**Kick-off: two-arm research station**

Robotics laboratories want to study how one arm can steady a machine while the other works. We will build them two seven-axis collaborative arms on a sprung stand. One arm braces against a panel while the other drills a wooden board. The labs run the stations themselves and pay for every repair, so one failed joint must not cost them an arm. This is a premium product. We plan 600 stations a year.

**Arms**
- Payload is 3 kg each, including force sensor and tool. Reach is at least 750 mm from shoulder to tool face.
- Every joint turns at 120°/s or faster.
- People work beside the arms and guide them by hand, so a touch anywhere beyond a joint must be felt at that joint.
- Each arm weighs at most 20 kg, so that two people can lift it off.
- The tool face follows ISO 9409-1-50-4-M6.

**Work**
- The drill makes 6 mm holes between 1.5 and 1.7 m above the floor, with a push of 50 N.
- Board and bracing panel are sheets of 700 × 995 × 6 mm.

**Stand**
- The table rocks at least 3° each way about both level axes. It can also be locked, and then stays put with both arms at full effort.
- Stand and panel frames fit within 3.3 × 0.9 × 2.3 m, without cables, and stand level on an uneven laboratory floor.
- The whole station weighs at most 150 kg.

**Supply and safety**
- Each arm has an existing controller in a separate cabinet, which gives 48 V and 480 W.
- One button stops both arms and the drill, through two independent channels.
- The arms stay up when the power fails. Someone pinned by an arm must be freed without power.

Processes and suppliers are open.

---

**What the arms have to hold**

The shoulder's worst case is an arm stretched level. From shoulder to elbow axis is √(316² + 82.5²) = 327 mm, on to the wrist √(384² + 82.5²) = 393, and to the tool face √(88² + 107²) = 138.5, so the reach is 858 mm. With the payload centred 0.1 m beyond the tool face, the last step grows to √(88² + 207²) = 225, and the payload gives 3 × 9.81 × 0.945 = 28 N·m. About 12 kg of moving links, centred some 0.4 m out, add 47. The shoulder holds about 75 N·m.

At the wrist, the payload gives 3 × 9.81 × 0.225 = 7 N·m, and the wrist's own weight brings this to about 9. The drill's push acts 0.565 m above the shoulder: 50 × 0.565 = 28 N·m, with the arm well folded.

**Choices that shape the station**

| Question | Taken | Rejected | Why it loses |
|---|---|---|---|
| Joint sizes | large drive for A1–A4, small gear for A5–A7 | one size | the small drive is rated at 12 N·m against 75; the large one is 95 mm across its ribs, the wrist barrel at most 88 |
| Joint build | closed cartridges | gears built into the links | a worn gear would have to be rebuilt inside the arm |
| Links | split shells that close round the drives | one-piece castings | a rigid casting can't close round a drive's groove |
| Elbow | axis set off by 82.5 mm | axes in line | folded limbs lie 2 × 82.5 = 165 mm apart; in line, two 110 mm limbs collide |
| Feeling touch | strain gauges behind each gear | motor current | at 70% efficiency, 64 N·m costs 27 N·m of friction, which hides a hand |
| Rocking | two tiers of cardan joints and springs | one tier | one tier only tilts; two can also shift the table level, by 356 × sin 4° = 25 mm |

**Fourteen drives from two gear sizes**

| | A1–A4 | A5–A7 |
|---|---|---|
| Needed, held | about 75 N·m | about 9 N·m |
| Motor through gear | 1.05 × 120 × 0.7 = 88 | 0.25 × 100 × 0.7 = 17.5 |
| Drive, rated / peak | 64 / 113 | 12 / 28 |
| Speed at 3000 rpm | 150°/s | 180°/s |
| Brake holds | 0.8 × 120 = 96 | 0.2 × 100 = 20 |

Strain wave gears give these ratios in one stage and leave the middle open for cables. A5 keeps the small gear and motor but gets the large grooves and a 50 × 66 × 8 crossed roller bearing, because the whole forearm hangs on it.

The large gear's cup is held by twelve M3 screws on a radius of 13.5 mm. Plain steel at a friction of 0.15 would hold 12 × 3900 × 0.15 × 0.0135 = 95 N·m, less than the peak of 113. A diamond-coated shim at 0.5 raises this to about 315.

In the large drives a torsion shaft carries the gauges. Its tube is 20.6 mm outside and 17.2 inside, so 113 N·m gives 128 MPa. The small drives use a disc with four spokes, which is shorter.

**A brake that can't break the gear**

A spring pushes a pin between the three arms of a steel star on the motor shaft, and a solenoid draws it back. The star is driven by a friction ring that slips at 0.8 to 1.0 N·m in the large drives. If the pin drops in at speed, the ring gives way before the gear does: at 1.0 × 120 / 0.7 = 171 N·m at most, against the 191 that the large gear bears in a crash, and at 0.3 × 100 / 0.7 = 43 against 70 in the small one. A wedge, not in the model yet, is to lift the pins of A1 to A4 and A6 without power, through 6 mm holes.

**Links that clamp**

Each drive has two grooves with 20° flanks, one for each neighbouring link. The shells carry matching ribs. The seam is relieved by 0.3 mm at each drive, so the two screws there wedge the ribs home, and key blocks stop rotation. One shoulder link serves twice in each arm, and so does one elbow link. Seventeen shells an arm therefore need only twelve different castings.

**Materials and processes at 600 stations a year**

| Pieces | Material | Process and what it asks |
|---|---|---|
| Link shells, base housing | aluminium A356 | gravity die cast with walls of about 4 mm and draft; seams and seats milled |
| Base clamps | aluminium A356 | investment cast, seat milled |
| Drive housings, threaded and flange rings, tool flange | aluminium 6061-T6 | turned; seats that must align are cut in one chucking |
| Spoked sensor covers | aluminium 7075-T6 | turned, windows milled |
| Motor and torsion shafts | 42CrMo4 | turned from quenched and tempered stock; motor journals ground |
| Brake stars | 42CrMo4 | laser cut, hardened |
| Bumpers; caps, keypad housing, grip | TPU; PC-ABS | injection moulded |
| Circuit boards | FR4 | etched, parts soldered |
| Stand bars | aluminium 6063-T6 | slotted profile, sawn and drilled |
| Table, plates, gussets | aluminium 6061-T6 | laser cut |
| Board; bracing panel | MDF; clear acrylic | laser cut |

Gears, motors, bearings, solenoids, encoder magnets, sockets, force sensors, cardan joints and tension springs are bought.

**A stand that rocks or locks**

Two columns, one above the other and each on a cardan joint, carry the table, and sixteen tension springs in each tier bring it upright. The joints also resist turning about the vertical, which springs alone would do poorly. Stops limit each joint to 4° each way. Four taper screws lock all axes. Both shoulders at their peak give 2 × 113 = 226 N·m, and each joint bears 400, too little once the arms' sideways push is added (see the check). Unlocked, the 226 N·m should lean a tier by about 3.3°, an estimate still to be tested.

Two braced frames on the same floor rails carry the sheets, so pushing and bracing forces close within the station. Twelve levelling feet take up small unevenness of the floor, and four slotted brackets are then bolted to it.

**Wires through turning joints**

Supply, stop lines and data run from board to board through the tubes of A1 to A6, with a bore of 14 mm in large drives and 8 mm in small ones. Loose fine wires between two grommets take up the twist, up to 166° each way; how many turns they last is still to be tested. A 10 A fuse guards each arm, and a 4 A fuse the thinner wires beyond A4. Tool cables hang outside, where they can be changed.

**Building and repairing**

Each drive is built and tested on the bench. A1 is clamped into the base. From there to the wrist, each drive is laid into an open shell, plugged in and closed in by the mating shell; only the elbow is built up round A4 beforehand. For a repair, the shells round one joint come off and a spare cartridge goes in. For A1 the arm is also lifted off the table, and its base opened from below.

**Check against the brief**

| Target | Verdict |
|---|---|
| 3 kg payload | lifted within the 113 N·m peak, and held without end even at full stretch: that takes about 75 of the motor's 88 N·m, and a gear at rest bears its peak. Turning, the gear bears 64 on average. Work that keeps A2 turning close to level, with full payload at 750 mm, passes this with about 75 × 750 / 858 = 66, so the gear's life there must still be checked |
| Reach 750 mm | met, 858 |
| 120°/s | met, 150 and 180; not on all axes under full load at once |
| Touch felt at each joint | gauges on all seven, but a push through or along an axis gives that joint no torque to feel; sensitivity to be tested. Is it enough for the labs if each joint feels what its own turning runs into? |
| Arm 20 kg | 18 by estimate; to be weighed |
| Tool face | met: four M6 on a 50 mm circle, a 31.5 mm recess and a 6 mm dowel hole |
| 6 mm holes, 50 N, 1.5–1.7 m | met, at 1.54 and 1.69 m: the push adds at most 50 × 0.088 = 4.4 N·m to the wrist's 9, within the motor's 17.5, and at the shoulder even 28 + 75 = 103 would stay within the peak of 113. But the bit turns bare beside people, so the drill still needs a guard |
| Sheets 700 × 995 × 6 | met, both drawn at this size |
| Rocks 3° | met, 4° at each joint, but only with both tools drawn back |
| Locks | missed: at full effort, two arms stretched upward also push sideways with at least 226 / 0.945 = 239 N, about 1 m above the lower joint, and 226 + 239 = 465 N·m exceeds the 400 it bears. Both joints and the bolted floor beams under them need a higher rating, still to be worked out and tested. Four floor brackets keep the stand from tipping: the shoulders are 1.13 m above the floor, so the push makes 226 + 239 × 1.13 = 496 N·m about the front feet, and the weight alone holds only 126 × 9.81 × 0.31 = 383. The rear two brackets take the rest, (496 − 383) / 0.7 = 161 N, and their four M6 screws hold 4 × 5000 × 0.15 = 3000. The M8 floor bolts have to suit each laboratory's floor |
| 3.3 × 0.9 × 2.3 m | met, 2.92 × 0.79 × 2.04 |
| Uneven floor | not shown: each levelling foot can be shortened by only 20 − 10 − 6.8 = 3.2 mm. How far it can be drawn out before too little thread is left in the bar must be worked out, and the labs asked how uneven their floors are |
| A failed joint doesn't cost the arm | met, each drive comes out as a cartridge; at A7 the wires soldered to the three buttons and the tool socket must also be drawn out or unsoldered |
| Station 150 kg | 126 by estimate (2 × 18 + 90); to be weighed |
| 48 V, 480 W | met only if the controller shares out its 10 A: at rated torque and full speed a large axis draws 5 A, and all seven 4 × 5 + 3 × 1.1 = 23. Whether the existing controller can limit them must be asked |
| Two-channel stop | laid out from the button to both arms and the drill. The button isn't in the model yet; it is to be hand-held and to latch, with two force-opened contacts, one for each channel; the safety level is still to be proved |
| Stays up without power | missed at first, as a large joint drops before its brake holds (see below); then 96 against 75 N·m at the shoulder and 20 against 9 at the wrist |
| Freeing a person | missed in part: A1 to A4 and A6 can be released with a forked wedge; A5 and A7 have no release. The elbow's barrels stand before the pin of A5, and the forearm, 6 mm away, before that of A7, so both drives have to be turned half round and their wires led anew, which is still to be worked out. Each station comes with its wedge, still to be made and tried, and a label at each of these five openings names its joint and says to hold the arm first, since a freed joint drops. Three more openings in each arm have no pin behind them, because their shells serve twice; a plain sticker closes each, so that nobody tries the wedge there |

One more trade-off is in the brake. The pin may have to wait for the next gap in the star, so a large joint can sink by up to 120° / 120 = 1° before it is caught. Then the ring slips: without gear friction the shoulder drops 96 / (96 − 75) = 4.6° in all, or 68 mm at full reach, and more if it was moving. The stop timers therefore drop the pins after 0.5 s, but cut the motors only after 1 s. In between, these let each joint down gently until its star rests against its pin, a large one by at most 1° in 0.5 s, or 2°/s. When the supply is lost, the motors can do this only from a 48 V buffer behind each arm's fuse, which is still to be sized. The model below lacks this buffer, the stop button, the drill's guard, the stronger cardan joints and floor beams, the openings for A5 and A7, and the wedge with its labels and stickers, which must all come before its release.

design.py (build123d, millimetres) builds the pieces and their assembly, and ends with product, the parts list, where each made piece names the folder of its shop programs. Its other words: bodies: what moves as one, the first standing still; joins: how the copies of a body hold; joints: a tree, each at 0 in the pose drawn; stops: copies that meet at the end of a range; couples: gears, screws, belts and cables; springs: their two ends; order: each copy with the way it comes from, and how far; show: about six seconds of the product at work; yearly: how many are made in a year; spec: the ratings, loads, sizes and flows of such a product; drives: what moves each axis; tools: tool points with their payload; harnesses: wires and cables with their ends, holds and runs, cut to length. Part 1 of 4:

FILE: design.py
"""Two seven-axis collaborative arms on a sprung stand: the left one braces against a panel while the right one drills a board."""

import math
from bisect import bisect
from functools import cache
from itertools import accumulate
from types import SimpleNamespace as Sizes

from build123d import *


# ---------------------------------------------------------------- axes
SHOULDER, UPPER_ARM, ELBOW, FOREARM, WRIST, FLANGE = 333, 316, 82.5, 384, 88, 107
BASE_TOP = 140  # the turning seam of A1 above the foot
SHOULDER_LEG = SHOULDER - BASE_TOP  # from A2 to the seams of A1 and A3
ELBOW_LEG = UPPER_ARM - SHOULDER_LEG  # from A4 to the seams of A3 and A5
FOREARM_LEG = FOREARM - ELBOW_LEG
CHEEK_SEAM, FLANGE_SEAM = 6, 52  # the seams of A6 and A7 from the wrist's middle planes
SEAM = 0.5  # each link ends this far short of a turning seam
RANGES = [(-166, 166), (-101, 101), (-166, 166), (-176, -4), (-166, 166), (-1, 215), (-166, 166)]
POSE = {"left": (5, -23, -2.5, -114.5, 64.5, 183, -57), "right": (-4, -42.5, 2.5, -116, 7.5, 163.5, -15)}
STAND_Z = 20  # the frame's underside on its levelling feet
FOOT_Z, BASE_X = STAND_Z + 775, 250

# ---------------------------------------------------------------- link skins
# A row is one section: its ends (u, v) and (u, v) in the link's middle plane, its half width and its fullness (2 is an ellipse).
WALL, COVER_WALL, DRAFT = 4, 2.5, 3
LIMB_R, WRIST_R, HAND_R = 55, 43, 44
SHOULDER_ROWS = [(-55, -198, 55, -198, 55, 2), (-55, -168, 55, -172, 55, 2), (-54, -136, 59, -152, 55, 2), (-42, -106, 75, -127, 54, 2),
                 (-19, -82, 98, -93, 53, 2), (1, -69, 119, -54, 53, 2.1), (10, -62, 129, -10, 54, 2.2), (11, -58, 118, 31, 55, 2.2),
                 (8, -55.5, 86, 53, 55, 2.1), (4, -55, 45, 55, 55, 2), (-5, -55, -5, 55, 55, 2)]
FOREARM_ROWS = [(-55, -266, 55, -266, 55, 2), (-55, -235, 55, -236, 55, 2), (-49, -205, 57, -213, 54, 2), (-27, -178, 63, -190, 50, 2),
                (7, -160, 70, -168, 43, 2.1), (38, -141, 79, -144, 36, 2.3), (54, -112, 90, -112, 33, 2.6), (59, -80, 99, -72, 34, 2.9),
                (57, -57, 105, -30, 39, 3), (50, -46, 105, 14, 43, 3), (41, -43, 91, 41, 43, 2.4), (28, -43, 56, 43, 43, 2),
                (10, -43, 18, 43, 43, 2), (-11, -43, -11, 43, 43, 2)]
BASE_ROWS = [(-154, -4, 73, -4, 97, 2.4), (-153, 10, 69, 10, 90, 2.4), (-150, 28, 64, 28, 81, 2.4), (-143, 46, 61, 46, 73, 2.4),
             (-129, 62, 59, 62, 66, 2.3), (-106, 76, 58, 76, 61, 2.25), (-83, 90, 57.3, 90, 58.4, 2.15), (-66, 106, 56.5, 106, 56.8, 2.07),
             (-58.5, 124, 55.7, 124, 55.8, 2.02), (-55, 144, 55, 144, 55, 2)]
# The wrist's cheek: height along A6, radius, and how far its neck reaches toward A7
CHEEK_ROWS = [(1, 43, 92), (18, 43, 92), (32, 43, 88), (41, 42, 70), (47, 40, 52), (52, 34, 39), (55, 25, 27), (56, 14, 14)]
ELBOW_END, ELBOW_ROUND, ELBOW_CROWN, ELBOW_BLEND = 111, 30, 19, 32  # the barrel's length and edge radius, the leg's dome below A4, the fillet between them
ELBOW_WEB = ((8, 14, -68), (55, 66, -22), 35)  # the rib that runs from the leg up the barrel: its ends and radius
ELBOW_SPINE = [(0, 0, -128, 0), (0, 0, -104, 0), (4, 4, -78, 12), (18, 14, -56, 30), (36, 28, -40, 48), (52, 42, -20, 64), (68, 44, -4, 79), (88, 44, 0, 92)]  # x, y, z and lean of its sections
HAND_TOP, HAND_TAPER = 56, 1.5  # the A7 barrel reaches this far above A6, and narrows so much to each end
FLANGE_BODY = [(43, 48), (42.5, 58), (41.5, 69), (37.5, 80), (36.5, 88), (36, 95), (33, 103)]  # radius and height along A7
FLANGE_LINES = [(42.6, 56), (42.45, 59.5), (35.9, 95.5)]  # V grooves round the flange body: its radius there, and their height
# Each bumper: the plane where it meets its shell, the shell's opening, the cap's radius
ELBOW_BUMPER, WRIST_BUMPER, FOREARM_BUMPER = Sizes(at=90, mouth=43, cap=31), Sizes(at=46, mouth=31, cap=22), Sizes(at=84, mouth=31, cap=99)

# ---------------------------------------------------------------- drives
# A drive's origin lies in the turning seam, with the motor toward +z. Bearings are (bore radius, outer radius, from z, to z); screws are (pitch radius, count, thread, length).
LARGE = Sizes(name="Large", long=True, ratio=120, rated=64, peak=113, speed=150,
              root_r=44, rib_r=47.5, groove_at=16, groove=7, band=7, clamp_r=49, clamp_screw=4,
              bearing=(30, 38, -19.5, -11.5), land=3, neck=33, nose_end=-27, seal=(20, 23.5), waist=(37, 4, -3.5, -8.5), gear_top=23,
              ring_r=44, ring=(-9, -3), ring_screws=(41, 12), ring_end=-23, end=-64, end_screws=(15.5, 12, 3, 12), ring_screw=20,
              cup_r=25, floor=-17.5, boss=1, cup_screws=(13.5, 12), spline_r=32, spline=(0, 10), wave=8, spline_screws=(29, 16, 3, 16), slip=(0.8, 1.0), clutch=6,
              tube_r=8, tube_wall=1, cam_r=10.5, front=(12.5, 18.5, 12, 19), rotor=(11.5, 16.9, 24, 41), sleeve_r=11, rear=(10, 16, 54, 61),
              stator=(17.5, 32.5, 20, 46), motor_r=35, motor_screws=(40.5, 4), lid=52, lid_r=37.5, pin_r=26.5, plug_r=27,
              post_r=24, board_r=41, magnet=(11, 17), pole=1.5, air_gap=0.5)  # the magnet rings' pole width and their gap to the sensors
SMALL = Sizes(name="Small", long=False, ratio=100, rated=12, peak=28, speed=180,
              root_r=34, rib_r=37, groove_at=12, groove=5.5, band=6, clamp_r=38.2, clamp_screw=3,
              bearing=(20, 25.5, -14, -9), land=2, neck=23, nose_end=-18.5, seal=(12.5, 16), waist=(27.5, 3, 1.5, -0.5), gear_top=18,
              ring_r=34, ring=(-6, -1), ring_screws=(29.3, 8), ring_end=-19, end=-22, end_screws=(9.3, 3, 2.5, 6), ring_screw=20,
              cup_r=17.5, floor=-12.5, boss=2, cup_screws=(9.3, 6), spline_r=24, spline=(4, 11), wave=6, spline_screws=(20.8, 12, 2.5, 12), slip=(0.2, 0.3), clutch=4,
              tube_r=5, tube_wall=1, cam_r=7, front=(7.5, 12, 13, 18), rotor=(8.5, 12.4, 22, 32), sleeve_r=8.2, rear=(7.5, 12, 42, 47),
              stator=(13, 25, 19, 35), motor_r=27, motor_screws=(31.3, 4), lid=40, lid_r=29, pin_r=21, plug_r=20.4,
              post_r=19, board_r=35, magnet=(7.5, 14), pole=1.28, air_gap=0.4)
# A5: the small gear and motor in housings with the large grooves. Its main bearing carries the whole forearm: 205 N m static, against 84 N m at A4's peak.
ROLL = Sizes(**vars(SMALL) | {k: getattr(LARGE, k) for k in ("root_r", "rib_r", "groove_at", "groove", "band")}
             | dict(name="Roll", bearing=(25, 33, -14, -6), land=2.5, neck=27.5, waist=(29.5, 5, 4, 2), ring_r=42, ring=(-3.5, 2.5), ring_screws=(36.8, 12), ring_screw=25))
DRIVES = [(LARGE, -SHOULDER_LEG), (LARGE, 0), (LARGE, -ELBOW_LEG), (LARGE, 0), (ROLL, -FOREARM_LEG), (SMALL, CHEEK_SEAM), (SMALL, FLANGE_SEAM)]
FLANK, KEY, WEDGE = 20, 10, 0.02  # the grooves' flank angle, the key gaps' width, and how far the seam screws draw a rib into each flank
SLIT, KEY_STOCK, KEY_SLOT, KEY_GAP = 0.3, 0.4, 6, 0.1  # the seam's relief at each drive; a key block's milling stock; the gap in the rib on each side of it, and its depth beyond the drive
PRESS, PILOT, PLAY, BOND = 0.005, 0.005, 0.02, 0.025  # on the radius: bearing seats, the pilots that centre a gear or a chuck (H6/g5, finish-turned and gauged), other spigots, bonded seats
WAVE, FLOAT, NIP = 1, 0.25, 0.1  # the room for the motor's wave washer, and how far it can give; the gap that lets a flange ring bear on its race
TUBE_GAP, LID, POST, BOARD, GUIDE, STAR = 0.6, 3.5, 15, 1.6, 13, 2
SHIM, INNER_SEAL, POST_PILOT = 0.2, (1, 2), (4, 2)  # friction shims; section and width of the seal in the motor shaft; diameter and depth of a post's pilot in the guide
ENCODER = Sizes(pairs=32, tracks=3.6, ring=1.5, chip=0.9)  # a nonius ring's outer pole pairs, the distance of its two tracks and its thickness; the height of its sensor (iC-MU)
CARRIER = Sizes(disc=3.4, tube=8.9, top=9.7, screws=(210, 300))  # the output magnet's carrier: heights over the board, and the angles of its set screws
POST_AT, PLUG_AT, PLUG_PITCH, PLUG_HOLE = 60, 240, 3.6, 1.6  # angles from the brake pin; the motor plug's pins, and their holes in the board
MOTOR_DOWEL = Sizes(d=2, length=6, at=140, key=1, depth=3.6)  # two of these clock stator and cover in the motor housing
BRAKE = Sizes(pin=5, pin_length=16, tail=2.5, stroke=3, coil=13, nose=8, pitch=0.75, height=30, spring=10, wire=0.3)
BUS, BRIDGE = ["+48V", "+48V", "GND", "GND", "CANH", "CANL", "STOP1", "STOP2"], ["+3V3", "GND", "SG_P", "SG_N", "GND"]  # the pins of the bus and torque sensor plugs; the last takes the screen
WRIST_BUS, SUPPLY = ["WRIST"] * 2 + BUS[2:], ["VIN"] * 2 + BUS[2:] + ["LOOP1", "LOOP2"]
BRAKE_NETS = ["COIL", "BRAKE"]
FUSES = Sizes(arm=10, wrist=4, tool=0.75, brake=0.25, enable=0.1)  # amps
DRILL_AMPS = 1.7
NETWORK = {"1": "TX_P", "2": "TX_N", "3": "RX_P", "6": "RX_N"}  # 100BASE-TX
ENABLING = ["TEST1", "ENABLE1", "TEST2", "ENABLE2"]  # each contact of an enabling switch lies between its own test pulses and its own input
FLANGE_NETS = ["MODE", "GUIDE", "GND"] + ENABLING + ["TOOL", "GND", "CANH", "CANL"]
SOCKET_NETS = {"Stop socket": ["LOOP1", "STOP1", "LOOP2", "STOP2"], "Enable socket": ENABLING,
               "Input socket": ["IN1", "IN1_RETURN", "IN2", "IN2_RETURN"], "Output socket": ["OUT1", "OUT1_RETURN", "OUT2", "OUT2_RETURN"]}
HEADERS = {"J1": 93, "J2": 147, "J3": 38, "J4": 328}  # angles of a joint board's sockets: bus in, bus out, torque sensor, brake
GAUGE_HOLE, BUSH = polar(12.8, 15)[:2], 4  # the torque sensor's leads leave a long drive here, through a bush
GROMMETS = {name: (bore, 2 * (s.tube_r - s.tube_wall), 3) for name, bore, s in (("Large", 5, LARGE), ("Elbow", 3.8, LARGE), ("Small", 3.8, SMALL), ("Flange", 3.6, SMALL))} | {"Drill": (4.2, 8, 8)}  # bore, hole, length
CLEARANCE = {2.5: 2.9, 3: 3.4, 4: 4.5, 6: 6.6, 8: 9}
WASHER = 1.6
HEAD = {2.5: 4.5, 3: 5.5, 4: 7, 6: 10, 8: 13}
PITCH = {2: 0.4, 2.5: 0.45, 3: 0.5, 4: 0.7, 6: 1, 8: 1.25}

# ---------------------------------------------------------------- shells
# Seam screws as (y, z, thread, angle toward which the head's notch opens) in the plane where the shells part
SEAM_GRIP, SEAM_THREAD, SEAM_SCREW, SEAM_BORE = {3: 5, 4: 7}, {3: 6.5, 4: 10}, {3: 10, 4: 16}, {3: 6, 4: 8}
SHOULDER_BOSSES = [(91, -88, 4, -30), (111, 28, 4, 30), (-30, -103, 4, 140)]
FOREARM_BOSSES = [(61, -168, 4, -20), (18, -164, 4, 120), (63, -92, 3, 170), (68, 37, 3, 90)]
LEG_BOSSES, BARREL_BOSSES, HAND_BOSSES = [(6, -25.5, 4, 90)], [(58, 47, 4, 90), (58, -47, 4, -90)], [(38, 38, 3, 90), (38, -38, 3, -90)]
SLEEVE = Sizes(d=6, length=6)  # locating sleeves round the first two boss screws of the long links
UNLOCK = 6  # openings for the forked wedge that lifts the brake pins of A1 to A4 and A6 without power

# ---------------------------------------------------------------- base
FLOOR, LEDGE, CLAMP_R, CLAMP_RELIEF, CLAMP_SCREWS = 3, (98, 104), 52.5, 8, (46.3, 6)
CLAMP_GAP, CLAMP_EAR, CLAMP_BAND = 0.3, 48, CLAMP_R - 0.15  # half the slit between the clamp's halves, where their screws cross it, and their radius
CLAMP_TOP, CLAMP_KEY_GAP = BASE_TOP - 3, 1.2  # the flanks run out into the gaps beside the key
CLAMP_DOWEL = Sizes(d=4, length=10, r=46, at=30, sunk=4.5, slot=5, depth=7)  # pressed into blind holes in the ledge; one stands in the hole of one half, the other in the slot of the other
FOOT_BOLTS, FOOT_SEAT = [(52, 38), (52, -38), (-117, 63), (-117, -63)], 14
FLOOR_SCREWS = [(-45, 82), (-45, -82)]
BASE_BOARD = Sizes(x=(-100, 20), y=(-44, 44), z=10, holes=[(-88, 36), (-88, -36), (14, 37), (14, -37)],
                   headers={"J1": (-72, -22), "J2": (-88, 0), "J3": (-52, 32), "J4": (-30, 32), "J5": (-52, -32), "J6": (-30, -32)})
LIGHT = Sizes(x=-4, z=52, length=72, width=14, thick=2)
SOCKETS = {"Power socket": (-68, -1, 44, 20), "Network socket": (-68, 1, 44, 20), "Stop socket": (-36, 1, 66, 12), "Enable socket": (-36, 1, 34, 12),
           "Input socket": (-36, -1, 66, 12), "Output socket": (-36, -1, 34, 12)}  # x, side, z, thread
# Each M12 socket has a coding and gender of its own, so that no plug fits another.
CODINGS = {"Stop socket": ("B", "female"), "Enable socket": ("A", "female"), "Input socket": ("A", "male"), "Output socket": ("B", "male")}
CODING_KEYS = {"A": (0,), "B": (120, 240)}  # the angles of the keys, which are drawn as plain ribs

# ---------------------------------------------------------------- wrist
KEYPAD = Sizes(mouth=37.4, foot_r=41.5, height=17, tilt=16, top_r=34, mat_r=31, board_r=33, board_z=-3, flat=36, switch=2.35, pocket=1.7, feet=(20, 4, 22.5), keys=[(0, 0)] + [(r, a) for r, first in ((14, 0), (26, 45)) for a in range(first, 360, 90)],
               screws=[(0, 27), (0, -27), (-27, 0)], pegs=[(0, 20.3), (0, -20.3)], headers={"J1": (25.5, 0), "J2": (-15, 0), "J3": (-16, 19)})
GRIP = Sizes(turn=45, z=83, root=42, end=98, width=36, height=27, spigot=8, button_at=76)
RIBBED = 8.15  # over the ribs of a shank that presses into a hole of 8
MODE_BUTTON, MODE_FACET = (115, 84, 36.8), 26  # its angle from the grip, its height and radius, and the diameter of the facet that it stands on
FLUTE = Sizes(floor=WRIST - HAND_R + 1.3, z=-1, length=76, width=8)  # along the A7 barrel, where the forearm passes it
TOOL_FLANGE = Sizes(d=63, thick=8, recess=31.5, pitch_r=25, dowel=6)  # ISO 9409-1-50-4-M6

# ---------------------------------------------------------------- tools
FORCE_SENSOR = Sizes(d=75, length=27)
PAD = Sizes(length=160, width=76, depth=48, turn=36.5)
DRILL = Sizes(d=80, length=104, lid=10, nose=38, nose_d=29, motor_d=42, motor=76, boss=(25, 2), chuck_d=34, chuck=57, bit_d=6, bit=114, lid_r=36, motor_r=18, lead_z=22)
# The spindle, in heights over the lid's joint face: its tail, both bearings and the chuck's shoulder. Register, thread, motor shaft and key are (width, length).
SPINDLE = Sizes(tail=2, rear=5, front=30, shoulder=39, bearing=(7.5, 12, 5), clip=(14.3, 1), register=(12, 4), thread=(10, 12), shaft=(8, 16), key=(3, 10), bore=17)

# ---------------------------------------------------------------- stand
BAR, SLOT, SLOT_DEPTH, CORE = 40, 8.2, 12, 6.8  # slotted profile 40 x 40, slot 8
TABLE, MOUNT = (640, 580, 8), Sizes(x=(-165, 80), width=220, thick=15, bolts=[(-145, 95), (-145, -95), (50, 95), (50, -95)])
TIER = (FOOT_Z - STAND_Z - MOUNT.thick - TABLE[2] - BAR) / 2  # from one cross to the next
LONG_BEAM, SHORT_BEAM, SPRINGS_AT, HUB_R, TABLE_SCREWS = 660, 270, (210, 240, 270, 300), 50, (50, 150)
SHORT_SHIFT = 30  # the springs of the short beams stand so much further in
PIVOT = Sizes(d=124, plate=8, centre=36, spider=(34, 28), journal=16, span=60, height=70, socket=60, lean=4, thread=12)
LOCK = Sizes(d=16, pitch=2, tip=40, seat=50, post=(52, 74), width=30, taper=(10, 13), hub=(80, 96), turns=6)  # a lock screw, by its distances from the joint's centre
LEVELLER = Sizes(d=40, pad=6, flats=13, hexagon=10, stud=50, nut=6.8, rails=(-1360, -30, 1480), beams=285)  # four more stand under the posts
FLOOR_BRACKET = Sizes(x=(-200, 300), width=60, top=26, leg=40, pitch=17, travel=16, bolt_at=24)  # one on each rail at each x
SPLICE = Sizes(thick=8, screws=(80, 110, 140, 170))
SPRING = Sizes(d=22, body=156, wire=4, eye=20, hook=8)
COLUMN = 50  # slotted profile 50 x 50, slot 8
BRACKET = Sizes(leg=40, width=36, thick=7, rib=3.5, hole=HUB_R - COLUMN / 2)
RELAY = Sizes(x=140, length=180, depth=50, height=38, ears=102, sockets={"left stop": -60, "right stop": 20, "drill": 60}, inlets={"button": -40, "supply": 40})
DRIVER = Sizes(x=480, length=120, depth=50, height=38, ears=72, sockets={"stop": -35, "motor": 35}, inlets={"supply": 0})
RAIL_X, RAIL_Y, TIES_X = (-1400, 1520), (-310, 350), (-350, -590, 350, 620)
PANEL = Sizes(width=700, height=995, thick=6, screws={"left": (100, 300, 700, 900), "right": (300, 700)}, edge_screws=170)
PANEL_X = {"left": -772, "right": 882}  # the faces that the tools meet
DRILLED = [(-2, 1672.5), (-152, 1522.5)]  # y and height over the frame's underside of the holes that the drill works at
POST_HEIGHT, RUNG_Z, BRACE = 1980, 620, 480
GUSSET = Sizes(thick=4, reach=70)


# ================================================================ modelling helpers
def turned(points, place=Location()):
    """A solid of revolution about the z axis of place, from (radius, z) corners."""
    with BuildPart() as part:
        with BuildSketch(Plane.XZ):
            Polygon(*points, align=None)
        revolve(axis=Axis.Z)
    return part.part.solid().moved(place)


def chamfered(points):
    """The corners of a turned profile; a third number breaks that corner by so much."""
    out = []
    for before, (r, z, *size), after in zip(points[-1:] + points[:-1], points, points[1:] + points[:1]):
        for other in (before, after) if size else ():
            share = size[0] / math.dist((r, z), other[:2])
            out.append((r + (other[0] - r) * share, z + (other[1] - z) * share))
        if not size:
            out.append((r, z))
    return out


def ring(r0, r1, z0, z1):
    return [(r0, z0), (r1, z0), (r1, z1), (r0, z1)]


def eased(r0, r1, z0, z1, size=0.2):
    """A ring whose edges are broken, so that it clears the corners of its seat."""
    return [(r, z, size) for r, z in ring(r0, r1, z0, z1)]


def polar(r, angle, z=0):
    return (r * math.cos(math.radians(angle)), r * math.sin(math.radians(angle)), z)


def circle(r, count, first=0):
    return [polar(r, first + 360 * k / count)[:2] for k in range(count)]


def rod(d, a, b):
    way = Vector(b) - Vector(a)
    return Solid.make_cylinder(d / 2, way.length, Plane(a, z_dir=way))


def block(x=(-400, 400), y=(-400, 400), z=(-400, 400)):
    return Solid.make_box(x[1] - x[0], y[1] - y[0], z[1] - z[0], Plane((x[0], y[0], z[0])))


def aimed(at, way, x_dir=None):
    return Plane(at, x_dir=x_dir, z_dir=way).location


def drill(spots, d, z0, z1):
    """Holes along z in the part that is being built."""
    add([rod(d, (x, y, z0), (x, y, z1)) for x, y in spots], mode=Mode.SUBTRACT)


def blind_hole(d, depth, place):
    """It ends in the drill's point."""
    return turned([(0, 0), (d / 2, 0), (d / 2, -depth), (0, -depth - 0.3 * d)], place)


def faired(rows, count):
    """So many rows at even steps, on curves that pass through the given ones and never overshoot them."""
    steps = [math.dist(a, b) for a, b in zip(rows, rows[1:])]
    rates = [[(v - u) / h for u, v in zip(a, b)] for a, b, h in zip(rows, rows[1:], steps)]
    slopes = [rates[0], *([2 * p * q / (p + q) if p * q > 0 else 0 for p, q in zip(a, b)] for a, b in zip(rates, rates[1:])), rates[-1]]
    run, out = [0, *accumulate(steps)], []
    for i in range(count):
        s = run[-1] * i / (count - 1)
        k = min(bisect(run, s), len(steps)) - 1
        t, h = (s - run[k]) / steps[k], steps[k]
        out.append([(1 + 2 * t) * (1 - t) ** 2 * a + t * (1 - t) ** 2 * h * p + t * t * (3 - 2 * t) * b + t * t * (t - 1) * h * q
                    for a, b, p, q in zip(rows[k], rows[k + 1], slopes[k], slopes[k + 1])])
    return out


def oval(fullness, count=24):
    """Points round a unit superellipse."""
    return [(c / size, s / size) for c, s in circle(1, count, 52.5) for size in [(abs(c) ** fullness + abs(s) ** fullness) ** (1 / fullness)]]


def sections(rows, count, middle=Plane.YZ):
    """The sections of a link that is symmetric about its middle plane."""
    return [[middle.from_local_coords(((u0 + u1 + (u1 - u0) * c) / 2, (v0 + v1 + (v1 - v0) * c) / 2, half * s)) for c, s in oval(fullness)]
            for u0, v0, u1, v1, half, fullness in faired(rows, count)]


def lofted(loops, wall=0):
    """A smooth solid through closed sections; with wall, the room inside it. The end sections stay in their planes."""
    wires, last = [], len(loops) - 1
    for i, loop in enumerate(loops):
        centre, count = sum(loop, Vector()) / len(loop), len(loop)
        square = (loop[0] - centre).cross(loop[count // 4] - centre)
        normals = [(loop[(k + 1) % count] - loop[k - 1]).cross(square if i in (0, last) else (loops[i + 1][k] - loop[k]).normalized() + (loop[k] - loops[i - 1][k]).normalized()).normalized()
                   for k in range(count)]
        inward = math.copysign(wall, sum(n.dot(centre - p) for n, p in zip(normals, loop)))
        points, half = [p + n * inward for p, n in zip(loop, normals)] * 2, count // 2
        ways = [((points[k + 1] - points[k - 1]) * 8 - points[k + 2] + points[k - 2]) / 12 for k in range(count + 1)]
        # Two arcs of unlike pace: the loft then pairs them in order and can't twist.
        wires.append(Wire([Edge.make_spline(points[k:k + half + 1], [ways[k] / pace, ways[k + half] / pace], parameters=[pace * j for j in range(half + 1)], scale=False)
                           for k, pace in ((0, 1), (half, 2))]))
    return Solid.make_loft(wires)


# ================================================================ skins: with a wall, each gives the room inside it
@cache
def shoulder_skin(wall=0):
    return lofted(sections(SHOULDER_ROWS, 26), wall)


@cache
def forearm_skin(wall=0):
    return lofted(sections(FOREARM_ROWS, 34), wall)


@cache
def base_skin(wall=0):
    return lofted(sections(BASE_ROWS, 18, Plane.XZ), wall)


@cache
def cheek_skin(wall=0):
    return lofted([[Vector(r * c + (reach - r) * max(c, 0) ** 3, r * s, z) for c, s in oval(2, 32)] for z, r, reach in faired(CHEEK_ROWS, 18)], wall)


def elbow_depth(x, y, z):
    """How far a point lies outside the elbow's leg, barrel and web, filleted into one another."""
    def fillet(a, b, size):
        return min(a, b) - max(size - abs(a - b), 0) ** 3 / (6 * size * size)

    leg = math.hypot(x, y, max(z + LIMB_R + ELBOW_CROWN, 0)) - LIMB_R
    across = math.hypot(x - ELBOW, z) + 0.03 * y - LIMB_R + ELBOW_ROUND
    along = max(y - ELBOW_END + ELBOW_ROUND, -2 - 1.6 * y)
    barrel = math.hypot(max(across, 0), max(along, 0)) + min(max(across, along), 0) - ELBOW_ROUND
    a, b, radius = ELBOW_WEB
    t = min(max(sum((p - u) * (v - u) for p, u, v in zip((x, y, z), a, b)) / math.dist(a, b) ** 2, 0), 1)
    web = math.dist((x, y, z), [u + (v - u) * t for u, v in zip(a, b)]) - radius
    return fillet(fillet(leg, web, ELBOW_BLEND), barrel, ELBOW_BLEND)


@cache
def elbow_sections(count=40, fine=120):
    loops = []
    for x, y, z, lean in faired(ELBOW_SPINE, 36):
        (ux, uz, _), outline = polar(1, -lean), []
        for c, s in circle(1, fine, 200):
            low, high = 0, 128
            while high - low > 0.002:
                r = (low + high) / 2
                point = (x + r * c * ux, y + r * s, z + r * c * uz)
                low, high = (r, high) if elbow_depth(*point) < 0 else (low, r)
            outline.append(point)
        curve = Edge.make_spline(outline, periodic=True)
        loops.append(curve.positions([k / count for k in range(count)]))
    return loops


@cache
def elbow_skin(wall=0):
    return lofted(elbow_sections(), wall)


@cache
def elbow_barrel_skin(wall=0):
    """The barrel's outer half, which is a plain body of revolution."""
    radius, end, edge = LIMB_R - wall, ELBOW_END - wall, ELBOW_ROUND - wall
    with BuildPart() as part:
        with BuildSketch(Plane((ELBOW, 0, 0), x_dir=(-1, 0, 0), z_dir=(0, 0, -1))) as sketch:
            Polygon((0, -5), (radius + 0.03 * 5, -5), (radius - 0.03 * end, end), (0, end), align=None)
            fillet(sketch.vertices().group_by(Axis.Y)[-1].sort_by(Axis.X)[-1], edge)
        revolve(axis=Axis((ELBOW, 0, 0), (0, 1, 0)))
    return part.part.solid()


def spun(points, wall, place):
    """A body of revolution with a smooth outline."""
    points = [(r - wall, z) for r, z in points]
    with BuildPart() as part:
        with BuildSketch(Plane.XZ):
            with BuildLine():
                Spline(*points)
                Polyline(points[-1], (0, points[-1][1]), (0, points[0][1]), points[0])
            make_face()
        revolve(axis=Axis.Z)
    return part.part.solid().moved(place)


@cache
def hand_skin(wall=0):
    return spun([(HAND_R - HAND_TAPER * (math.hypot(y, 5) - 5) / HAND_TOP, y) for y in (-FLANGE_SEAM - 5, -30, -14, -5, 0, 5, 14, 30, HAND_TOP + 5)], wall, aimed((WRIST, 0, 0), (0, 1, 0), (1, 0, -1)))


@cache
def flange_skin(wall=0):
    return spun(FLANGE_BODY, wall, Rot(0, 0, 130))


# ================================================================ standard parts
@cache
def make_screw(d, length):
    """ISO 4762."""
    with BuildPart() as part:
        add(turned(chamfered([(0, -length), (d / 2, -length), (d / 2, 0), (HEAD[d] / 2, 0), (HEAD[d] / 2, d), (0, d)])))
        with BuildSketch(Plane.XY.offset(d)):
            RegularPolygon(0.45 * d, 6)
        extrude(amount=-0.55 * d, mode=Mode.SUBTRACT)
    return part.part


def make_set_screw(d, length):
    """ISO 4026."""
    with BuildPart() as part:
        add(turned(chamfered([(0, -length), (d / 2, -length, 0.12 * d), (d / 2, 0), (0, 0)])))
        with BuildSketch():
            RegularPolygon(0.26 * d, 6)
        extrude(amount=-0.8 * d, mode=Mode.SUBTRACT)
    return part.part


def make_round(points):
    with BuildPart() as part:
        add(turned(chamfered(points)))
    return part.part


def make_dowel(d, length):
    return make_round([(0, 0), (d / 2, 0, d / 10), (d / 2, length, d / 10), (0, length)])


def make_race(bearing, outer, share=0.32):
    """A bought bearing's ring; the balls or rollers are drawn as a ridge on the inner ring"""
    r0, r1, z0, z1 = bearing
    split = r0 + (r1 - r0) * share
    seat, track = (r1, split + 0.05) if outer else (r0, split)
    rolling = [(track + out, (z0 + z1) / 2 + up) for out, up in ((0, -0.6), (0.8, -0.4), (0.8, 0.4), (0, 0.6))]
    return make_round([(seat, z0, 0.3), (track, z0), *rolling, (track, z1), (seat, z1, 0.3)])


def make_wave_washer(seat, thick=0.3, waves=3):
    """Bought 2 high; drawn as it sits."""
    rise = WAVE - thick
    with BuildPart() as part:
        for wave in range(waves):
            cuts = [(360 * (wave + k / 10) / waves, rise * (1 - math.cos(math.pi * k / 5)) / 2) for k in range(11)]
            add(Solid.make_loft([Wire.make_polygon([polar(r, angle, z) for r, z in ring(seat - 2.8, seat - 0.9, low, low + thick)]) for angle, low in cuts], ruled=True))
    return part.part


def make_grommet(bore, hole, length):
    """Its collar lies on z = 0, and its shank is squeezed in the hole below."""
    return make_round([(bore / 2, -length), (hole / 2 + 0.3, -length, 0.5), (hole / 2 + 0.3, 0), (hole / 2 + 1.5, 0), (hole / 2 + 1.5, 1), (bore / 2, 1)])


# ================================================================ drives
def band(s, side):
    """Two ribs and the groove that a link closes round, from the lower z to the upper."""
    mid, half, flare = side * s.groove_at, s.groove / 2, (s.rib_r - s.root_r) * math.tan(math.radians(FLANK))
    return [(s.rib_r, mid - s.band, 0.5), (s.rib_r, mid - half - flare), (s.root_r, mid - half), (s.root_r, mid + half), (s.rib_r, mid + half + flare), (s.rib_r, mid + s.band, 0.5)]


def key_gaps(s):
    return [block((s.root_r - 0.5, 60), (-KEY / 2, KEY / 2), (-30, 30)).rotate(Axis.Z, turn) for turn in (0, 180)]


def board_z(s):
    return s.lid + LID + POST


def guide_top(s):
    return board_z(s) + BOARD + GUIDE


def ring_seat(s):
    """From a face of the board to the back of the magnet ring that is read there."""
    return ENCODER.chip + s.air_gap + ENCODER.ring


def sensor_r(s):
    """Midway between a magnet ring's two tracks."""
    return ENCODER.pairs * s.pole / math.pi - ENCODER.tracks / 2


def spots(s):
    """The screw patterns of a drive."""
    return Sizes(ring=circle(*s.ring_screws, 180 / s.ring_screws[1]), cup=circle(*s.cup_screws), end=circle(*s.end_screws[:2], 30),
                 motor=circle(*s.motor_screws, 45), lid=circle((s.lid_r + s.stator[1]) / 2, 3, 80), posts=circle(s.post_r, 3, POST_AT),
                 spline=circle(*s.spline_screws[:2]), dowel=circle((s.lid_r + s.stator[1]) / 2, 1, MOTOR_DOWEL.at),
                 pins=[tuple(Vector(s.plug_r, k * PLUG_PITCH).rotate(Axis.Z, PLUG_AT))[:2] for k in (-1, 0, 1)])


def gear_housing_profile(s):
    (seat, _, low, high), (waist_r, *waist), top = s.bearing, s.waist, s.groove_at + s.band
    recess = [(SMALL.ring_r + 0.5, top), (SMALL.ring_r + 0.5, s.gear_top)] if top > s.gear_top else []
    swell = [(seat + s.land, high + 0.5), (s.neck, high + 1.5)] if s.neck > seat + s.land else []
    floor = s.floor + s.boss - 1.5
    return chamfered([(s.seal[1], s.nose_end, 0.4), (seat - 1, s.nose_end, 0.6), (seat - 1, low - 1.3), (seat - 1.7, low - 1.3), (seat - 1.7, low + 0.3),
                      (seat + PRESS, low + 0.3, 0.3), (seat + PRESS, high), (seat + s.land, high), *swell, (s.neck, waist[2]), (waist_r, waist[1]), (waist_r, waist[0]),
                      (s.root_r - 1, s.groove_at - s.band), *band(s, 1), *recess, (s.motor_r, s.gear_top, 0.5), (s.motor_r, s.spline[1] + 3.5),
                      (s.spline_r + PILOT, s.spline[1] + 3.5, 0.5), (s.spline_r + PILOT, s.spline[0]), (s.cup_r + 1, s.spline[0]), (s.cup_r + 1, floor, 1),
                      (s.seal[0] + 1.5, floor), (s.seal[0] + 1.5, s.nose_end + 4), (s.seal[1], s.nose_end + 4)])


def spline_thread(s):
    """From which and to which z the gear housing is tapped for the rigid ring."""
    return s.spline[0], s.spline[1] - s.spline_screws[3] - 1


def make_gear_housing(s):
    with BuildPart() as part:
        add(turned(gear_housing_profile(s)))
        add(key_gaps(s), mode=Mode.SUBTRACT)
        drill(spots(s).motor, 2.5, s.gear_top, s.gear_top - 6)
        drill(spots(s).spline, s.spline_screws[2], *spline_thread(s))
    return part.part


def make_circular_spline(s):
    """Bought. At a friction of 0.15, sixteen M3 at 3.9 kN hold 271 N m against a crash of 191, and twelve M2.5 at 2.7 kN hold 101 against 70. Drawn without teeth"""
    with BuildPart() as part:
        add(turned(chamfered(eased(s.cup_r + 0.5, s.spline_r, *s.spline))))
        drill(spots(s).spline, CLEARANCE[s.spline_screws[2]], *s.spline)
    return part.part


def make_shim(bore, rim, z, holes):
    """Bought. It raises the friction of a screwed face to 0.5: twelve M3 of class 12.9 at 3.9 kN then hold 315 N m at the cup and 360 at the housing, six hold 109 in the wrist."""
    with BuildPart() as part:
        add(turned(ring(bore, rim, z, z + SHIM)))
        for places, d in holes:
            drill(places, d, z, z + SHIM)
    return part.part


def threaded_ring_profile(s):
    seat, _, low, _ = s.bearing
    return chamfered([(seat - 1, s.nose_end + 0.3), (seat + s.land + 0.8, s.nose_end + 0.3, 0.3), (seat + s.land + 0.8, low, 0.8), (seat - 1, low)])


def make_threaded_ring(s):
    with BuildPart() as part:
        add(turned(threaded_ring_profile(s)))
        add(block(y=(-2, 2), z=(-40, s.nose_end + 1.3)), mode=Mode.SUBTRACT)  # spanner slots
    return part.part


def flange_ring_profile(s):
    (_, seat, _, high), (low, top) = s.bearing, s.ring
    return chamfered([(seat - s.land, high), (seat - PLAY, high, 0.3), (seat - PLAY, low + NIP), (s.ring_r, low + NIP), (s.ring_r, top, 0.5),
                      *([(seat, top), (seat - s.land, low + 1)] if s.long else [(seat - s.land, top, 0.5)])])


def make_flange_ring(s):
    with BuildPart() as part:
        add(turned(flange_ring_profile(s)))
        drill(spots(s).ring, 2.5, *s.ring)
    return part.part


def output_housing_profile(s):
    (_, seat, low, _), top, bottom = s.bearing, s.ring[0], -s.groove_at - s.band
    if s.long:
        hub = s.seal[0] - 1 + PILOT
        nose = [(seat - s.land, s.nose_end - 1), (hub + 1.5, s.end + 8), (hub + 1.5, s.end + 6.5), (hub, s.end + 6.5, 0.3), (hub, s.end + 5), (s.tube_r + 1.5, s.end + 5), (s.tube_r + 1.5, s.end, 0.3),
                (hub + 4, s.end, 0.5), (hub + 4, s.end + 6), (seat, s.nose_end - 1), (seat, bottom)]
    else:
        mouth = min(bottom, s.ring_end - 1.5)
        nose = [(seat - s.land, s.ring_end), (s.ring_r - 1.8, s.ring_end), (s.ring_r - 1.8, mouth, 0.3), *([(s.ring_r, mouth), (s.ring_r, bottom)] if mouth < bottom else [])]
    step = [(s.ring_r + 1, s.band - s.groove_at), (s.ring_r, top)] if top > s.band - s.groove_at else []
    return chamfered([(seat, top, 0.4), (seat, low), (seat - s.land, low), *nose, *band(s, -1), *step])


def make_output_housing(s):
    with BuildPart() as part:
        add(turned(output_housing_profile(s)))
        add(key_gaps(s), mode=Mode.SUBTRACT)
        drill(spots(s).ring, CLEARANCE[2.5], s.ring[0], s.ring_end)
        if s.long:
            drill(spots(s).end, CLEARANCE[3], s.end, s.end + 5)
            drill([GAUGE_HOLE], BUSH, s.end, s.end + 5)
    return part.part


def torsion_shaft_profile(s=LARGE):
    bore, hub, end, top = s.tube_r + TUBE_GAP, s.seal[0] - 1, s.end + 5 + SHIM, s.floor - SHIM
    return chamfered([(bore, end), (hub, end, 0.3), (hub, s.end + 11), (bore + 1.7, s.end + 11, 0.8), (bore + 1.7, s.floor - 6, 0.8), (hub, s.floor - 6), (hub, top, 0.5),
                      (bore + 1 - PILOT, top), (bore + 1 - PILOT, s.floor + 2, 0.3), (bore, s.floor + 2)])


def make_torsion_shaft(s=LARGE):
    with BuildPart() as part:
        add(turned(torsion_shaft_profile()))
        drill(spots(s).cup, 3, s.floor, s.floor - 6)
        drill(spots(s).end, 3, s.end + 5, s.end + 11)
        drill([GAUGE_HOLE], BUSH, s.end + 5, s.end + 11)
    return part.part


def sealing_sleeve_profile(s=LARGE):
    """Bonded to the torsion shaft's upper flange and clear of the lower one, so that it carries none of the torque."""
    bond, clear = s.seal[0] - 1 + BOND, s.seal[0] - 0.8
    return chamfered([(clear, s.end + 7), (s.seal[0], s.end + 7), (s.seal[0], s.floor - 1, 0.4), (bond, s.floor - 1), (bond, s.end + 12.5), (clear, s.end + 12)])


def sensor_cover_profile(s):
    """Its rim and the cup's pilot are turned in one chucking. With the rigid ring's seat they let cup and ring stand 0.015 off each other."""
    bore, rim = s.tube_r + TUBE_GAP, s.ring_r - 1.8 - PILOT
    return chamfered([(s.tube_r + 1.5, s.end), (rim, s.end, 0.3), (rim, s.ring_end, 0.3), (s.seal[0], s.ring_end), (s.seal[0], s.floor - SHIM, 0.5),
                      (bore + 1 - PILOT, s.floor - SHIM), (bore + 1 - PILOT, s.floor + 2, 0.3), (bore, s.floor + 2), (bore, s.end + 2), (s.tube_r + 1.5, s.end + 2)])


SPOKES = Sizes(r=19.5, window=10, sweep=42)  # four curved windows leave the sensor's spokes


def make_sensor_cover(s):
    with BuildPart() as part:
        add(turned(sensor_cover_profile(s)))
        with BuildSketch(Plane.XY.offset(s.end)):
            for middle in range(45, 360, 90):
                SlotArc(Edge.make_circle(SPOKES.r, start_angle=middle - SPOKES.sweep / 2, end_angle=middle + SPOKES.sweep / 2), SPOKES.window)
        extrude(amount=s.ring_end - s.end, mode=Mode.SUBTRACT)
        drill(spots(s).ring, CLEARANCE[2.5], s.end, s.ring_end)
        drill(spots(s).cup, 3, s.floor, s.floor - 6)
        drill(spots(s).end, 2.5, s.end, s.end + 5.5)
    return part.part


def backing_ring_profile(s):
    bore, low = s.tube_r + TUBE_GAP, s.floor + 3
    sleeve = [(bore + 1.6, low + 2), (bore + 1.6, low + 11, 0.3), (bore, low + 11)] if s.long else [(bore, low + 2)]
    return chamfered([(bore, low), (s.cup_screws[0] + 3, low, 0.3), (s.cup_screws[0] + 3, low + 2, 0.3), *sleeve])


def make_backing_ring(s):
    with BuildPart() as part:
        add(turned(backing_ring_profile(s)))
        drill(spots(s).cup, 3.2, s.floor + 3, s.floor + 5)
    return part.part


def make_flexspline(s):
    """Bought, with the long cup: size 14 is 23.5 from its boss to the rigid ring's far face. Drawn round and without teeth"""
    hub, low, top = s.cup_screws[0] + 3, s.floor + s.boss, s.spline[1] - 0.5
    with BuildPart() as part:
        add(turned([(s.tube_r + TUBE_GAP + 1, s.floor), (hub, s.floor), (hub, low), (s.cup_r, low), (s.cup_r, top - s.wave), (s.cup_r + 0.4, top - s.wave), (s.cup_r + 0.4, top),
                    (s.cup_r - 0.5, top), (s.cup_r - 0.5, low + 0.6), (hub, low + 0.6), (hub, s.floor + 3), (s.tube_r + TUBE_GAP + 1, s.floor + 3)]))
        drill(spots(s).cup, 3.2, s.floor, s.floor + 3)
    return part.part


def make_wave_generator(s):
    """Bought. Its hub is centred on the ground journal and stops on the front bearing's inner ring, which the shaft's collar backs. Drawn round"""
    bore, pilot, hub, top = s.cam_r + 0.5, s.front[0] + PRESS + PILOT, s.front[0] + 1.4, s.spline[1]
    low = top - s.wave - 0.5
    return make_round([(bore, low), (s.cup_r - 0.6, low, 0.3), (s.cup_r - 0.6, top), (hub, top), (hub, s.front[2]), (pilot, s.front[2], 0.3), (pilot, top - 0.3), (bore, top - 0.3)])


def motor_housing_profile(s):
    (_, seat, low, high), (_, bore, stop, _), foot = s.front, s.stator, s.spline[1]
    return chamfered([(seat - 1.5, foot + 0.5), (s.cup_r + 0.5, foot + 0.5, 0.5), (s.cup_r + 0.5, foot + 4), (s.motor_r - PILOT, foot + 4, 0.5),
                      (s.motor_r - PILOT, s.gear_top), (s.ring_r - 0.2, s.gear_top), (s.ring_r - 0.2, s.gear_top + 3), (s.motor_r, s.gear_top + 3), (s.motor_r, s.lid - 12),
                      (s.lid_r, s.lid - 9), (s.lid_r, s.lid, 0.3), (bore + BOND, s.lid, 0.3), (bore + BOND, stop), (bore - 2, stop), (bore - 2, high), (seat - PRESS, high, 0.3), (seat - PRESS, low), (seat - 1.5, low)])


def stator_key(s, p=MOTOR_DOWEL):
    """The inner end of the dowel that reaches through the housing's wall into the stator's keyway."""
    return aimed(polar(s.stator[1] - p.key, p.at, s.gear_top + 6), polar(1, p.at))


def make_motor_housing(s, p=MOTOR_DOWEL):
    with BuildPart() as part:
        add(turned(motor_housing_profile(s)))
        drill(spots(s).motor, CLEARANCE[2.5], s.gear_top, s.gear_top + 3)
        drill(spots(s).lid, 2.5, s.lid, s.lid - 5.5)
        add(rod(p.d, 0 * Z, p.length * Z).moved(stator_key(s)), mode=Mode.SUBTRACT)
        add(blind_hole(p.d, p.depth, Pos(*spots(s).dowel[0], s.lid)), mode=Mode.SUBTRACT)
    return part.part


def motor_cover_profile(s):
    """The rear bearing slides in its seat against a wave washer, as far as a shoulder."""
    seat, stop, high, bore = s.rear[1], s.rear[3] + FLOAT, s.rear[3] + WAVE, s.stator[1]
    return chamfered([(seat + PRESS, s.lid, 0.3), (bore - 1, s.lid), (bore - 1, s.lid - 0.8), (bore, s.lid - 0.8, 0.3), (bore, s.lid), (s.lid_r + 1.1, s.lid), (s.lid_r + 1.1, s.lid + LID, 0.3),
                      (seat + 2, s.lid + LID), (seat + 2, high + 1, 0.5), (seat - 2.6, high + 1), (seat - 2.6, high), (seat - 0.8, high), (seat - 0.8, stop), (seat + PRESS, stop)])


PLUG_SLOT = (14, 6)  # the motor plug's way through the cover, which opens out to the stator's bore for the plug's stalk


def make_motor_cover(s):
    with BuildPart() as part:
        add(turned(motor_cover_profile(s)))
        drill(spots(s).lid, 2.7, s.lid, s.lid + LID)
        drill(spots(s).dowel, MOTOR_DOWEL.d + 2 * PLAY, s.lid, s.lid + LID)
        drill(spots(s).posts, 4, s.lid, s.lid + LID)
        drill([(s.pin_r, 0)], BRAKE.nose, s.lid - 1, s.lid + LID)
        with BuildSketch(Plane.XY.offset(s.lid + LID)):
            inner, outer = s.plug_r - PLUG_SLOT[1] / 2, s.stator[1] + 0.2
            with PolarLocations((inner + outer) / 2, 1, PLUG_AT):
                RectangleRounded(outer - inner, PLUG_SLOT[0], PLUG_SLOT[1] / 2)
        extrude(amount=-LID - 1, mode=Mode.SUBTRACT)
    return part.part


def motor_shaft_profile(s, stock=0):
    """stock: what the lathe leaves on both journals for grinding."""
    bore, start, end = s.tube_r + TUBE_GAP, s.spline[1] - s.wave - 1, board_z(s) - 3.8
    front, rear, rotor, sleeve, collar = s.front[0] + PRESS + stock, s.rear[0] + PRESS + stock, s.rotor[0] - BOND, s.sleeve_r - BOND, s.front[0] + 1.4
    mouth = [(bore, start + INNER_SEAL[1]), (s.tube_r + INNER_SEAL[0], start + INNER_SEAL[1]), (s.tube_r + INNER_SEAL[0], start, 0.2)]
    return chamfered([*mouth, (s.cam_r + 0.015, start, 0.4), (s.cam_r + 0.015, s.spline[1]), (front, s.spline[1], 0.2), (front, s.front[3]), (collar, s.front[3]), (collar, s.rotor[2]), (rotor, s.rotor[2]),
                      (rotor, s.rotor[3]), (sleeve, s.rotor[3]), (sleeve, s.rear[2]), (rear, s.rear[2]), (rear, end - 4.2, 0.2), (s.rear[0] - 0.5 - BOND, end - 4.2), (s.rear[0] - 0.5 - BOND, end, 0.3), (bore, end)])


def make_stator(s):
    """Bought. Its plug stands on a stiff moulded stalk, which is bonded to the housing's wall and keeps 1.5 or more from the brake star.
    Keyway, cover dowel and posts bring its pointed pins within 0.12 of the socket's funnels, which catch 0.6."""
    r0, r1, low, high = s.stator
    tip, half = board_z(s) + BOARD + 2.4, MOTOR_DOWEL.d / 2 + PLAY
    with BuildPart() as part:
        add(turned(chamfered([(r0 + 1, low), (r1, low, 0.3), (r1, s.rotor[3]), (r1 - 1, s.rotor[3]), (r1 - 1, high, 0.8), (r0 + 1, high, 0.8), (r0 + 1, s.rotor[3]), (r0, s.rotor[3]), (r0, s.rotor[2]), (r0 + 1, s.rotor[2])])))
        with BuildSketch(Plane.XY.offset(s.lid + 0.8)):
            with PolarLocations(s.plug_r, 1, PLUG_AT):
                SlotOverall(PLUG_SLOT[0] - 1, PLUG_SLOT[1] - 1, rotation=90)
        extrude(amount=board_z(s) - s.lid - 1.3)
        add([turned([(0, s.lid + 1), (0.5, s.lid + 1), (0.5, tip - 0.6), (0.2, tip), (0, tip)], Pos(x, y)) for x, y in spots(s).pins])
        add(block((r1 - MOTOR_DOWEL.key - 0.3, 50), (-half, half), (low, s.gear_top + 8)).rotate(Axis.Z, MOTOR_DOWEL.at), mode=Mode.SUBTRACT)
        stalk = [(r1 - 2, high - 2), (r1 - 0.05, high - 2), (r1 - 0.05, s.lid + 3), (s.plug_r, s.lid + 3), (s.plug_r, s.lid + 0.8), (r1 - 1, s.lid + 0.8), (r1 - 1, high + 1), (r1 - 2, high - 0.5)]
        add((turned(stalk, Rot(0, 0, 180)) & block((0, 50), (-4, 4))).rotate(Axis.Z, PLUG_AT))
    return part.part


def make_motor_socket():
    """Bought; it lies on the board, and the stator's pins enter it from below."""
    with BuildPart() as part:
        add(block((-1.5, 1.5), (-1.5 * PLUG_PITCH, 1.5 * PLUG_PITCH), (0, 2.4)))
        add([turned([(0, 0), (PLUG_HOLE / 2, 0), (0.485, 0.5), (0.485, 2.4), (0, 2.4)], Pos(0, k * PLUG_PITCH)) for k in (-1, 0, 1)], mode=Mode.SUBTRACT)
    return part.part


def star_sleeve_profile(s):
    """It rides on the shaft between rotor and rear bearing, and is driven only by the friction ring in its mouth."""
    low, top, pocket = s.lid - 1 - STAR, s.rear[2] - 0.3, s.rotor[3] + s.clutch + 0.2
    return chamfered([(s.sleeve_r + 0.5, s.rotor[3], 0.3), (s.sleeve_r + 2, s.rotor[3]), (s.sleeve_r + 2, low - 1.5), (s.sleeve_r + 4.5, low - 1.5), (s.sleeve_r + 4.5, low),
                      (s.sleeve_r + 2, low), (s.sleeve_r + 2, top, 1.2), (s.sleeve_r, top), (s.sleeve_r, pocket), (s.sleeve_r + 0.5, pocket)])


def star_outline(s):
    """Three arms of 40 degrees, with hollow flanks for the pin and two holes that let them give."""
    tip, hub = s.pin_r + 1.5, s.pin_r - 3.5
    with BuildSketch() as sketch:
        Circle(tip)
        for gap in (0, 120, 240):
            SlotArc(Edge.make_circle(s.pin_r + 0.5, start_angle=gap - 31, end_angle=gap + 31), 2 * (s.pin_r + 0.5 - hub), mode=Mode.SUBTRACT)
        Circle(s.sleeve_r + 2.1, mode=Mode.SUBTRACT)
        with Locations(circle(s.pin_r - 2, 3, 51) + circle(s.pin_r - 2, 3, 69)):
            Circle(1, mode=Mode.SUBTRACT)
    return sketch.sketch


def make_brake_star(s):
    with BuildPart() as part:
        extrude(Plane.XY.offset(s.lid - 1 - STAR) * star_outline(s), amount=STAR, dir=(0, 0, 1))
    return part.part


def brake_pin_profile(b=BRAKE):
    return chamfered([(0, 0), (b.pin / 2 - 0.03, 0, 0.4), (b.pin / 2 - 0.03, b.pin_length), (0, b.pin_length)])


def make_plunger(b=BRAKE):
    """Bought; the unlocking wedge gets under the cone of its head."""
    head = b.height + b.stroke
    return make_round([(0, b.pin_length - 4), (b.tail / 2, b.pin_length - 4), (b.tail / 2, head), (1.8, head), (3, head + 1), (3, head + 1.5), (0, head + 1.5)])


def make_solenoid(b=BRAKE):
    return make_round([(b.pin / 2, 0), (b.nose / 2, 0), (b.nose / 2, LID), (b.coil / 2, LID), (b.coil / 2, b.height), (1.35, b.height), (1.35, b.pin_length + b.spring),
                       (2.1, b.pin_length + b.spring), (2.1, b.pin_length), (b.pin / 2, b.pin_length)])


POST_TOP = POST + BOARD + POST_PILOT[1] - 0.3


def board_post_profile():
    """Its pilot centres board and guide."""
    pilot = POST_PILOT[0] / 2 - 0.015
    return chamfered([(0, 0.3 - LID), (2.015, 0.3 - LID, 0.3), (2.015, 0), (3, 0), (3, POST, 0.2), (pilot, POST), (pilot, POST_TOP, 0.3), (0, POST_TOP)])


def make_board_post():
    with BuildPart() as part:
        add(turned(board_post_profile()))
        drill([(0, 0)], 2.5, POST_TOP, POST_TOP - 6)
    return part.part

def motor_carrier_profile(s):
    """It stands clear of the shaft's shoulder, and is bonded at the height that a gauge on the motor cover gives."""
    bore, top, pilot = s.rear[0] - 0.5, board_z(s) - ring_seat(s), s.magnet[0] - BOND
    return chamfered([(bore, top - 4.2, 0.3), (bore + 2, top - 4.2), (bore + 2, top - 1.5), (s.magnet[1], top - 1.5), (s.magnet[1], top), (pilot, top), (pilot, top + 1.2, 0.2), (bore, top + 1.2)])


def output_carrier_profile(s, c=CARRIER):
    """A pilot centres the magnet. It slides down the tube onto a feeler gauge on the sensor, and its set screws hold it there."""
    face, bore, hub, pilot = board_z(s) + BOARD, s.tube_r + PLAY, s.tube_r + 1.5 - PLAY, s.magnet[0] - BOND
    low = face + ring_seat(s)
    return chamfered([(bore, low - 1.2, 0.3), (pilot, low - 1.2, 0.2), (pilot, low), (s.magnet[1], low), (s.magnet[1], low + c.disc), (hub, low + c.disc), (hub, face + c.top, 0.3),
                      (bore, face + c.top, 0.3)])


def carrier_screws(s, c=CARRIER):
    """Where the tips of the set screws meet the tube."""
    return [aimed(polar(s.tube_r, angle, board_z(s) + BOARD + ring_seat(s) + c.disc / 2), polar(1, angle)) for angle in c.screws]


def tube_span(s):
    return s.end - 2, board_z(s) + BOARD + CARRIER.tube


def tube_flange_profile(s):
    rim, bore = s.end_screws[0] + 3.2, s.tube_r + BOND
    return chamfered([(s.tube_r - s.tube_wall, s.end - 5, 0.3), (s.tube_r + 1.5, s.end - 5, 0.3), (s.tube_r + 1.5, s.end - 1.5), (rim, s.end - 1.5), (rim, s.end), (s.tube_r + 1.5 - PLAY, s.end),
                      (s.tube_r + 1.5 - PLAY, s.end + 1.5, 0.3), (bore, s.end + 1.5, 0.3), (bore, s.end - 2), (s.tube_r - s.tube_wall, s.end - 2)])


def make_tube_flange(s):
    with BuildPart() as part:
        add(turned(tube_flange_profile(s)))
        drill(spots(s).end, CLEARANCE[s.end_screws[2]], s.end, s.end - 1.5)
        if s.long:
            drill([GAUGE_HOLE], BUSH, s.end, s.end - 1.5)
    return part.part


GUIDE_SKIRT = 5.5


def guide_blank(s):
    top, r = guide_top(s), s.tube_r
    with BuildPart() as part:
        with BuildSketch(Plane.XY.offset(top)):
            with PolarLocations(s.post_r / 2, 3, POST_AT):
                Rectangle(s.post_r, 5)
        extrude(amount=-2.5, taper=1)
        add(turned([(0, top - GUIDE_SKIRT), (r + 3.8, top - GUIDE_SKIRT), (r + 4, top), (0, top)]))
        add([turned([(0, top - GUIDE), (3.3, top - GUIDE), (3.6, top), (0, top)], Pos(x, y)) for x, y in spots(s).posts])
        add(turned([(0, top - GUIDE_SKIRT), (r + 1.3, top - GUIDE_SKIRT), (r + 1.25, top - 3), (r - s.tube_wall + 0.05, top - 3), (r - s.tube_wall, top), (0, top)]), mode=Mode.SUBTRACT)
        add([turned([(0, top - GUIDE), (1.55, top - GUIDE), (1.4, top), (0, top)], Pos(x, y)) for x, y in spots(s).posts], mode=Mode.SUBTRACT)
    return part.part


def make_guide(s):
    """Centres the output magnet's carrier within 0.02, from sockets on the posts' pilots, and holds the grommet that anchors the wires."""
    top = guide_top(s)
    with BuildPart() as part:
        add(guide_blank(s))
        drill([(0, 0)], 2 * s.tube_r + 3, top - GUIDE_SKIRT, top - 3)
        drill(spots(s).posts, POST_PILOT[0], top - GUIDE, top - GUIDE + POST_PILOT[1])
    return part.part


def joint_board_outline(s):
    with BuildSketch() as sketch:
        Circle(s.board_r)
        Circle(s.tube_r + 1, mode=Mode.SUBTRACT)
        with Locations((s.pin_r + 15, 0)):
            SlotCenterToCenter(30, BRAKE.coil + 1.5, mode=Mode.SUBTRACT)
    return sketch.sketch


def header(s, ref, z=0):
    return polar(s.board_r - (9.5 if s.long else 6.5), HEADERS[ref], z)


def make_joint_board(s):
    with BuildPart() as part:
        extrude(joint_board_outline(s), amount=BOARD)
        drill(spots(s).posts, POST_PILOT[0] + 0.05, 0, BOARD)
        drill(spots(s).pins, PLUG_HOLE, 0, BOARD)
    return part.part


def gauge_lead(s):
    """Where the strain gauges' lead starts, and the way that it leaves."""
    return ((*GAUGE_HOLE, s.end + 16), (0, 0, -1)) if s.long else ((0, 19.5, s.end - 1.5), (0, 0, -1))


def make_gauges(s):
    """Bought: a full bridge on a foil, with its terminal."""
    with BuildPart() as part:
        if s.long:
            shaft = s.tube_r + TUBE_GAP + 1.7 + BOND
            add(turned(ring(shaft, shaft + 0.4, s.end + 16, s.end + 32)) & block(x=(1, 20)).rotate(Axis.Z, 15))
            add(block((shaft + 0.1, 14.5), (-3, 3), (s.end + 16, s.end + 21)).rotate(Axis.Z, 15))
        else:
            with BuildSketch(Plane.XY.offset(s.end)):
                Circle(14.2)
                Rectangle(46, 4)
                Rectangle(4, 46)
                Circle(12.8, mode=Mode.SUBTRACT)
            extrude(amount=-0.4)
            add(block((-2, 2), (17, 22), (s.end - 1.5, s.end)))
    return part.part


def make_sealing_sleeve():
    return make_round(sealing_sleeve_profile())


def make_motor_shaft(s):
    return make_round(motor_shaft_profile(s))


def make_star_sleeve(s):
    return make_round(star_sleeve_profile(s))


def make_motor_carrier(s):
    return make_round(motor_carrier_profile(s))


def make_output_carrier(s):
    with BuildPart() as part:
        add(turned(output_carrier_profile(s)))
        add([rod(2, -1 * Z, 12 * Z).moved(place) for place in carrier_screws(s)], mode=Mode.SUBTRACT)
    return part.part


def make_sensor_tube(s):
    return make_round(ring(s.tube_r - s.tube_wall, s.tube_r, *tube_span(s)))


def make_brake_pin():
    with BuildPart() as part:
        add(turned(brake_pin_profile()))
        drill([(0, 0)], BRAKE.tail, BRAKE.pin_length, BRAKE.pin_length - 5)
    return part.part


def make_brake_spring():
    """It gives 0.9 N with the pin drawn back and 0.6 N with it out. The coils are drawn as a tube"""
    return make_round(ring(2 - BRAKE.wire, 2, 0, BRAKE.spring))


# ================================================================ link shells
def flank_width(s, r):
    """Half the width of a finished rib at a radius."""
    return s.groove / 2 + WEDGE + (r - s.root_r) * math.tan(math.radians(FLANK))
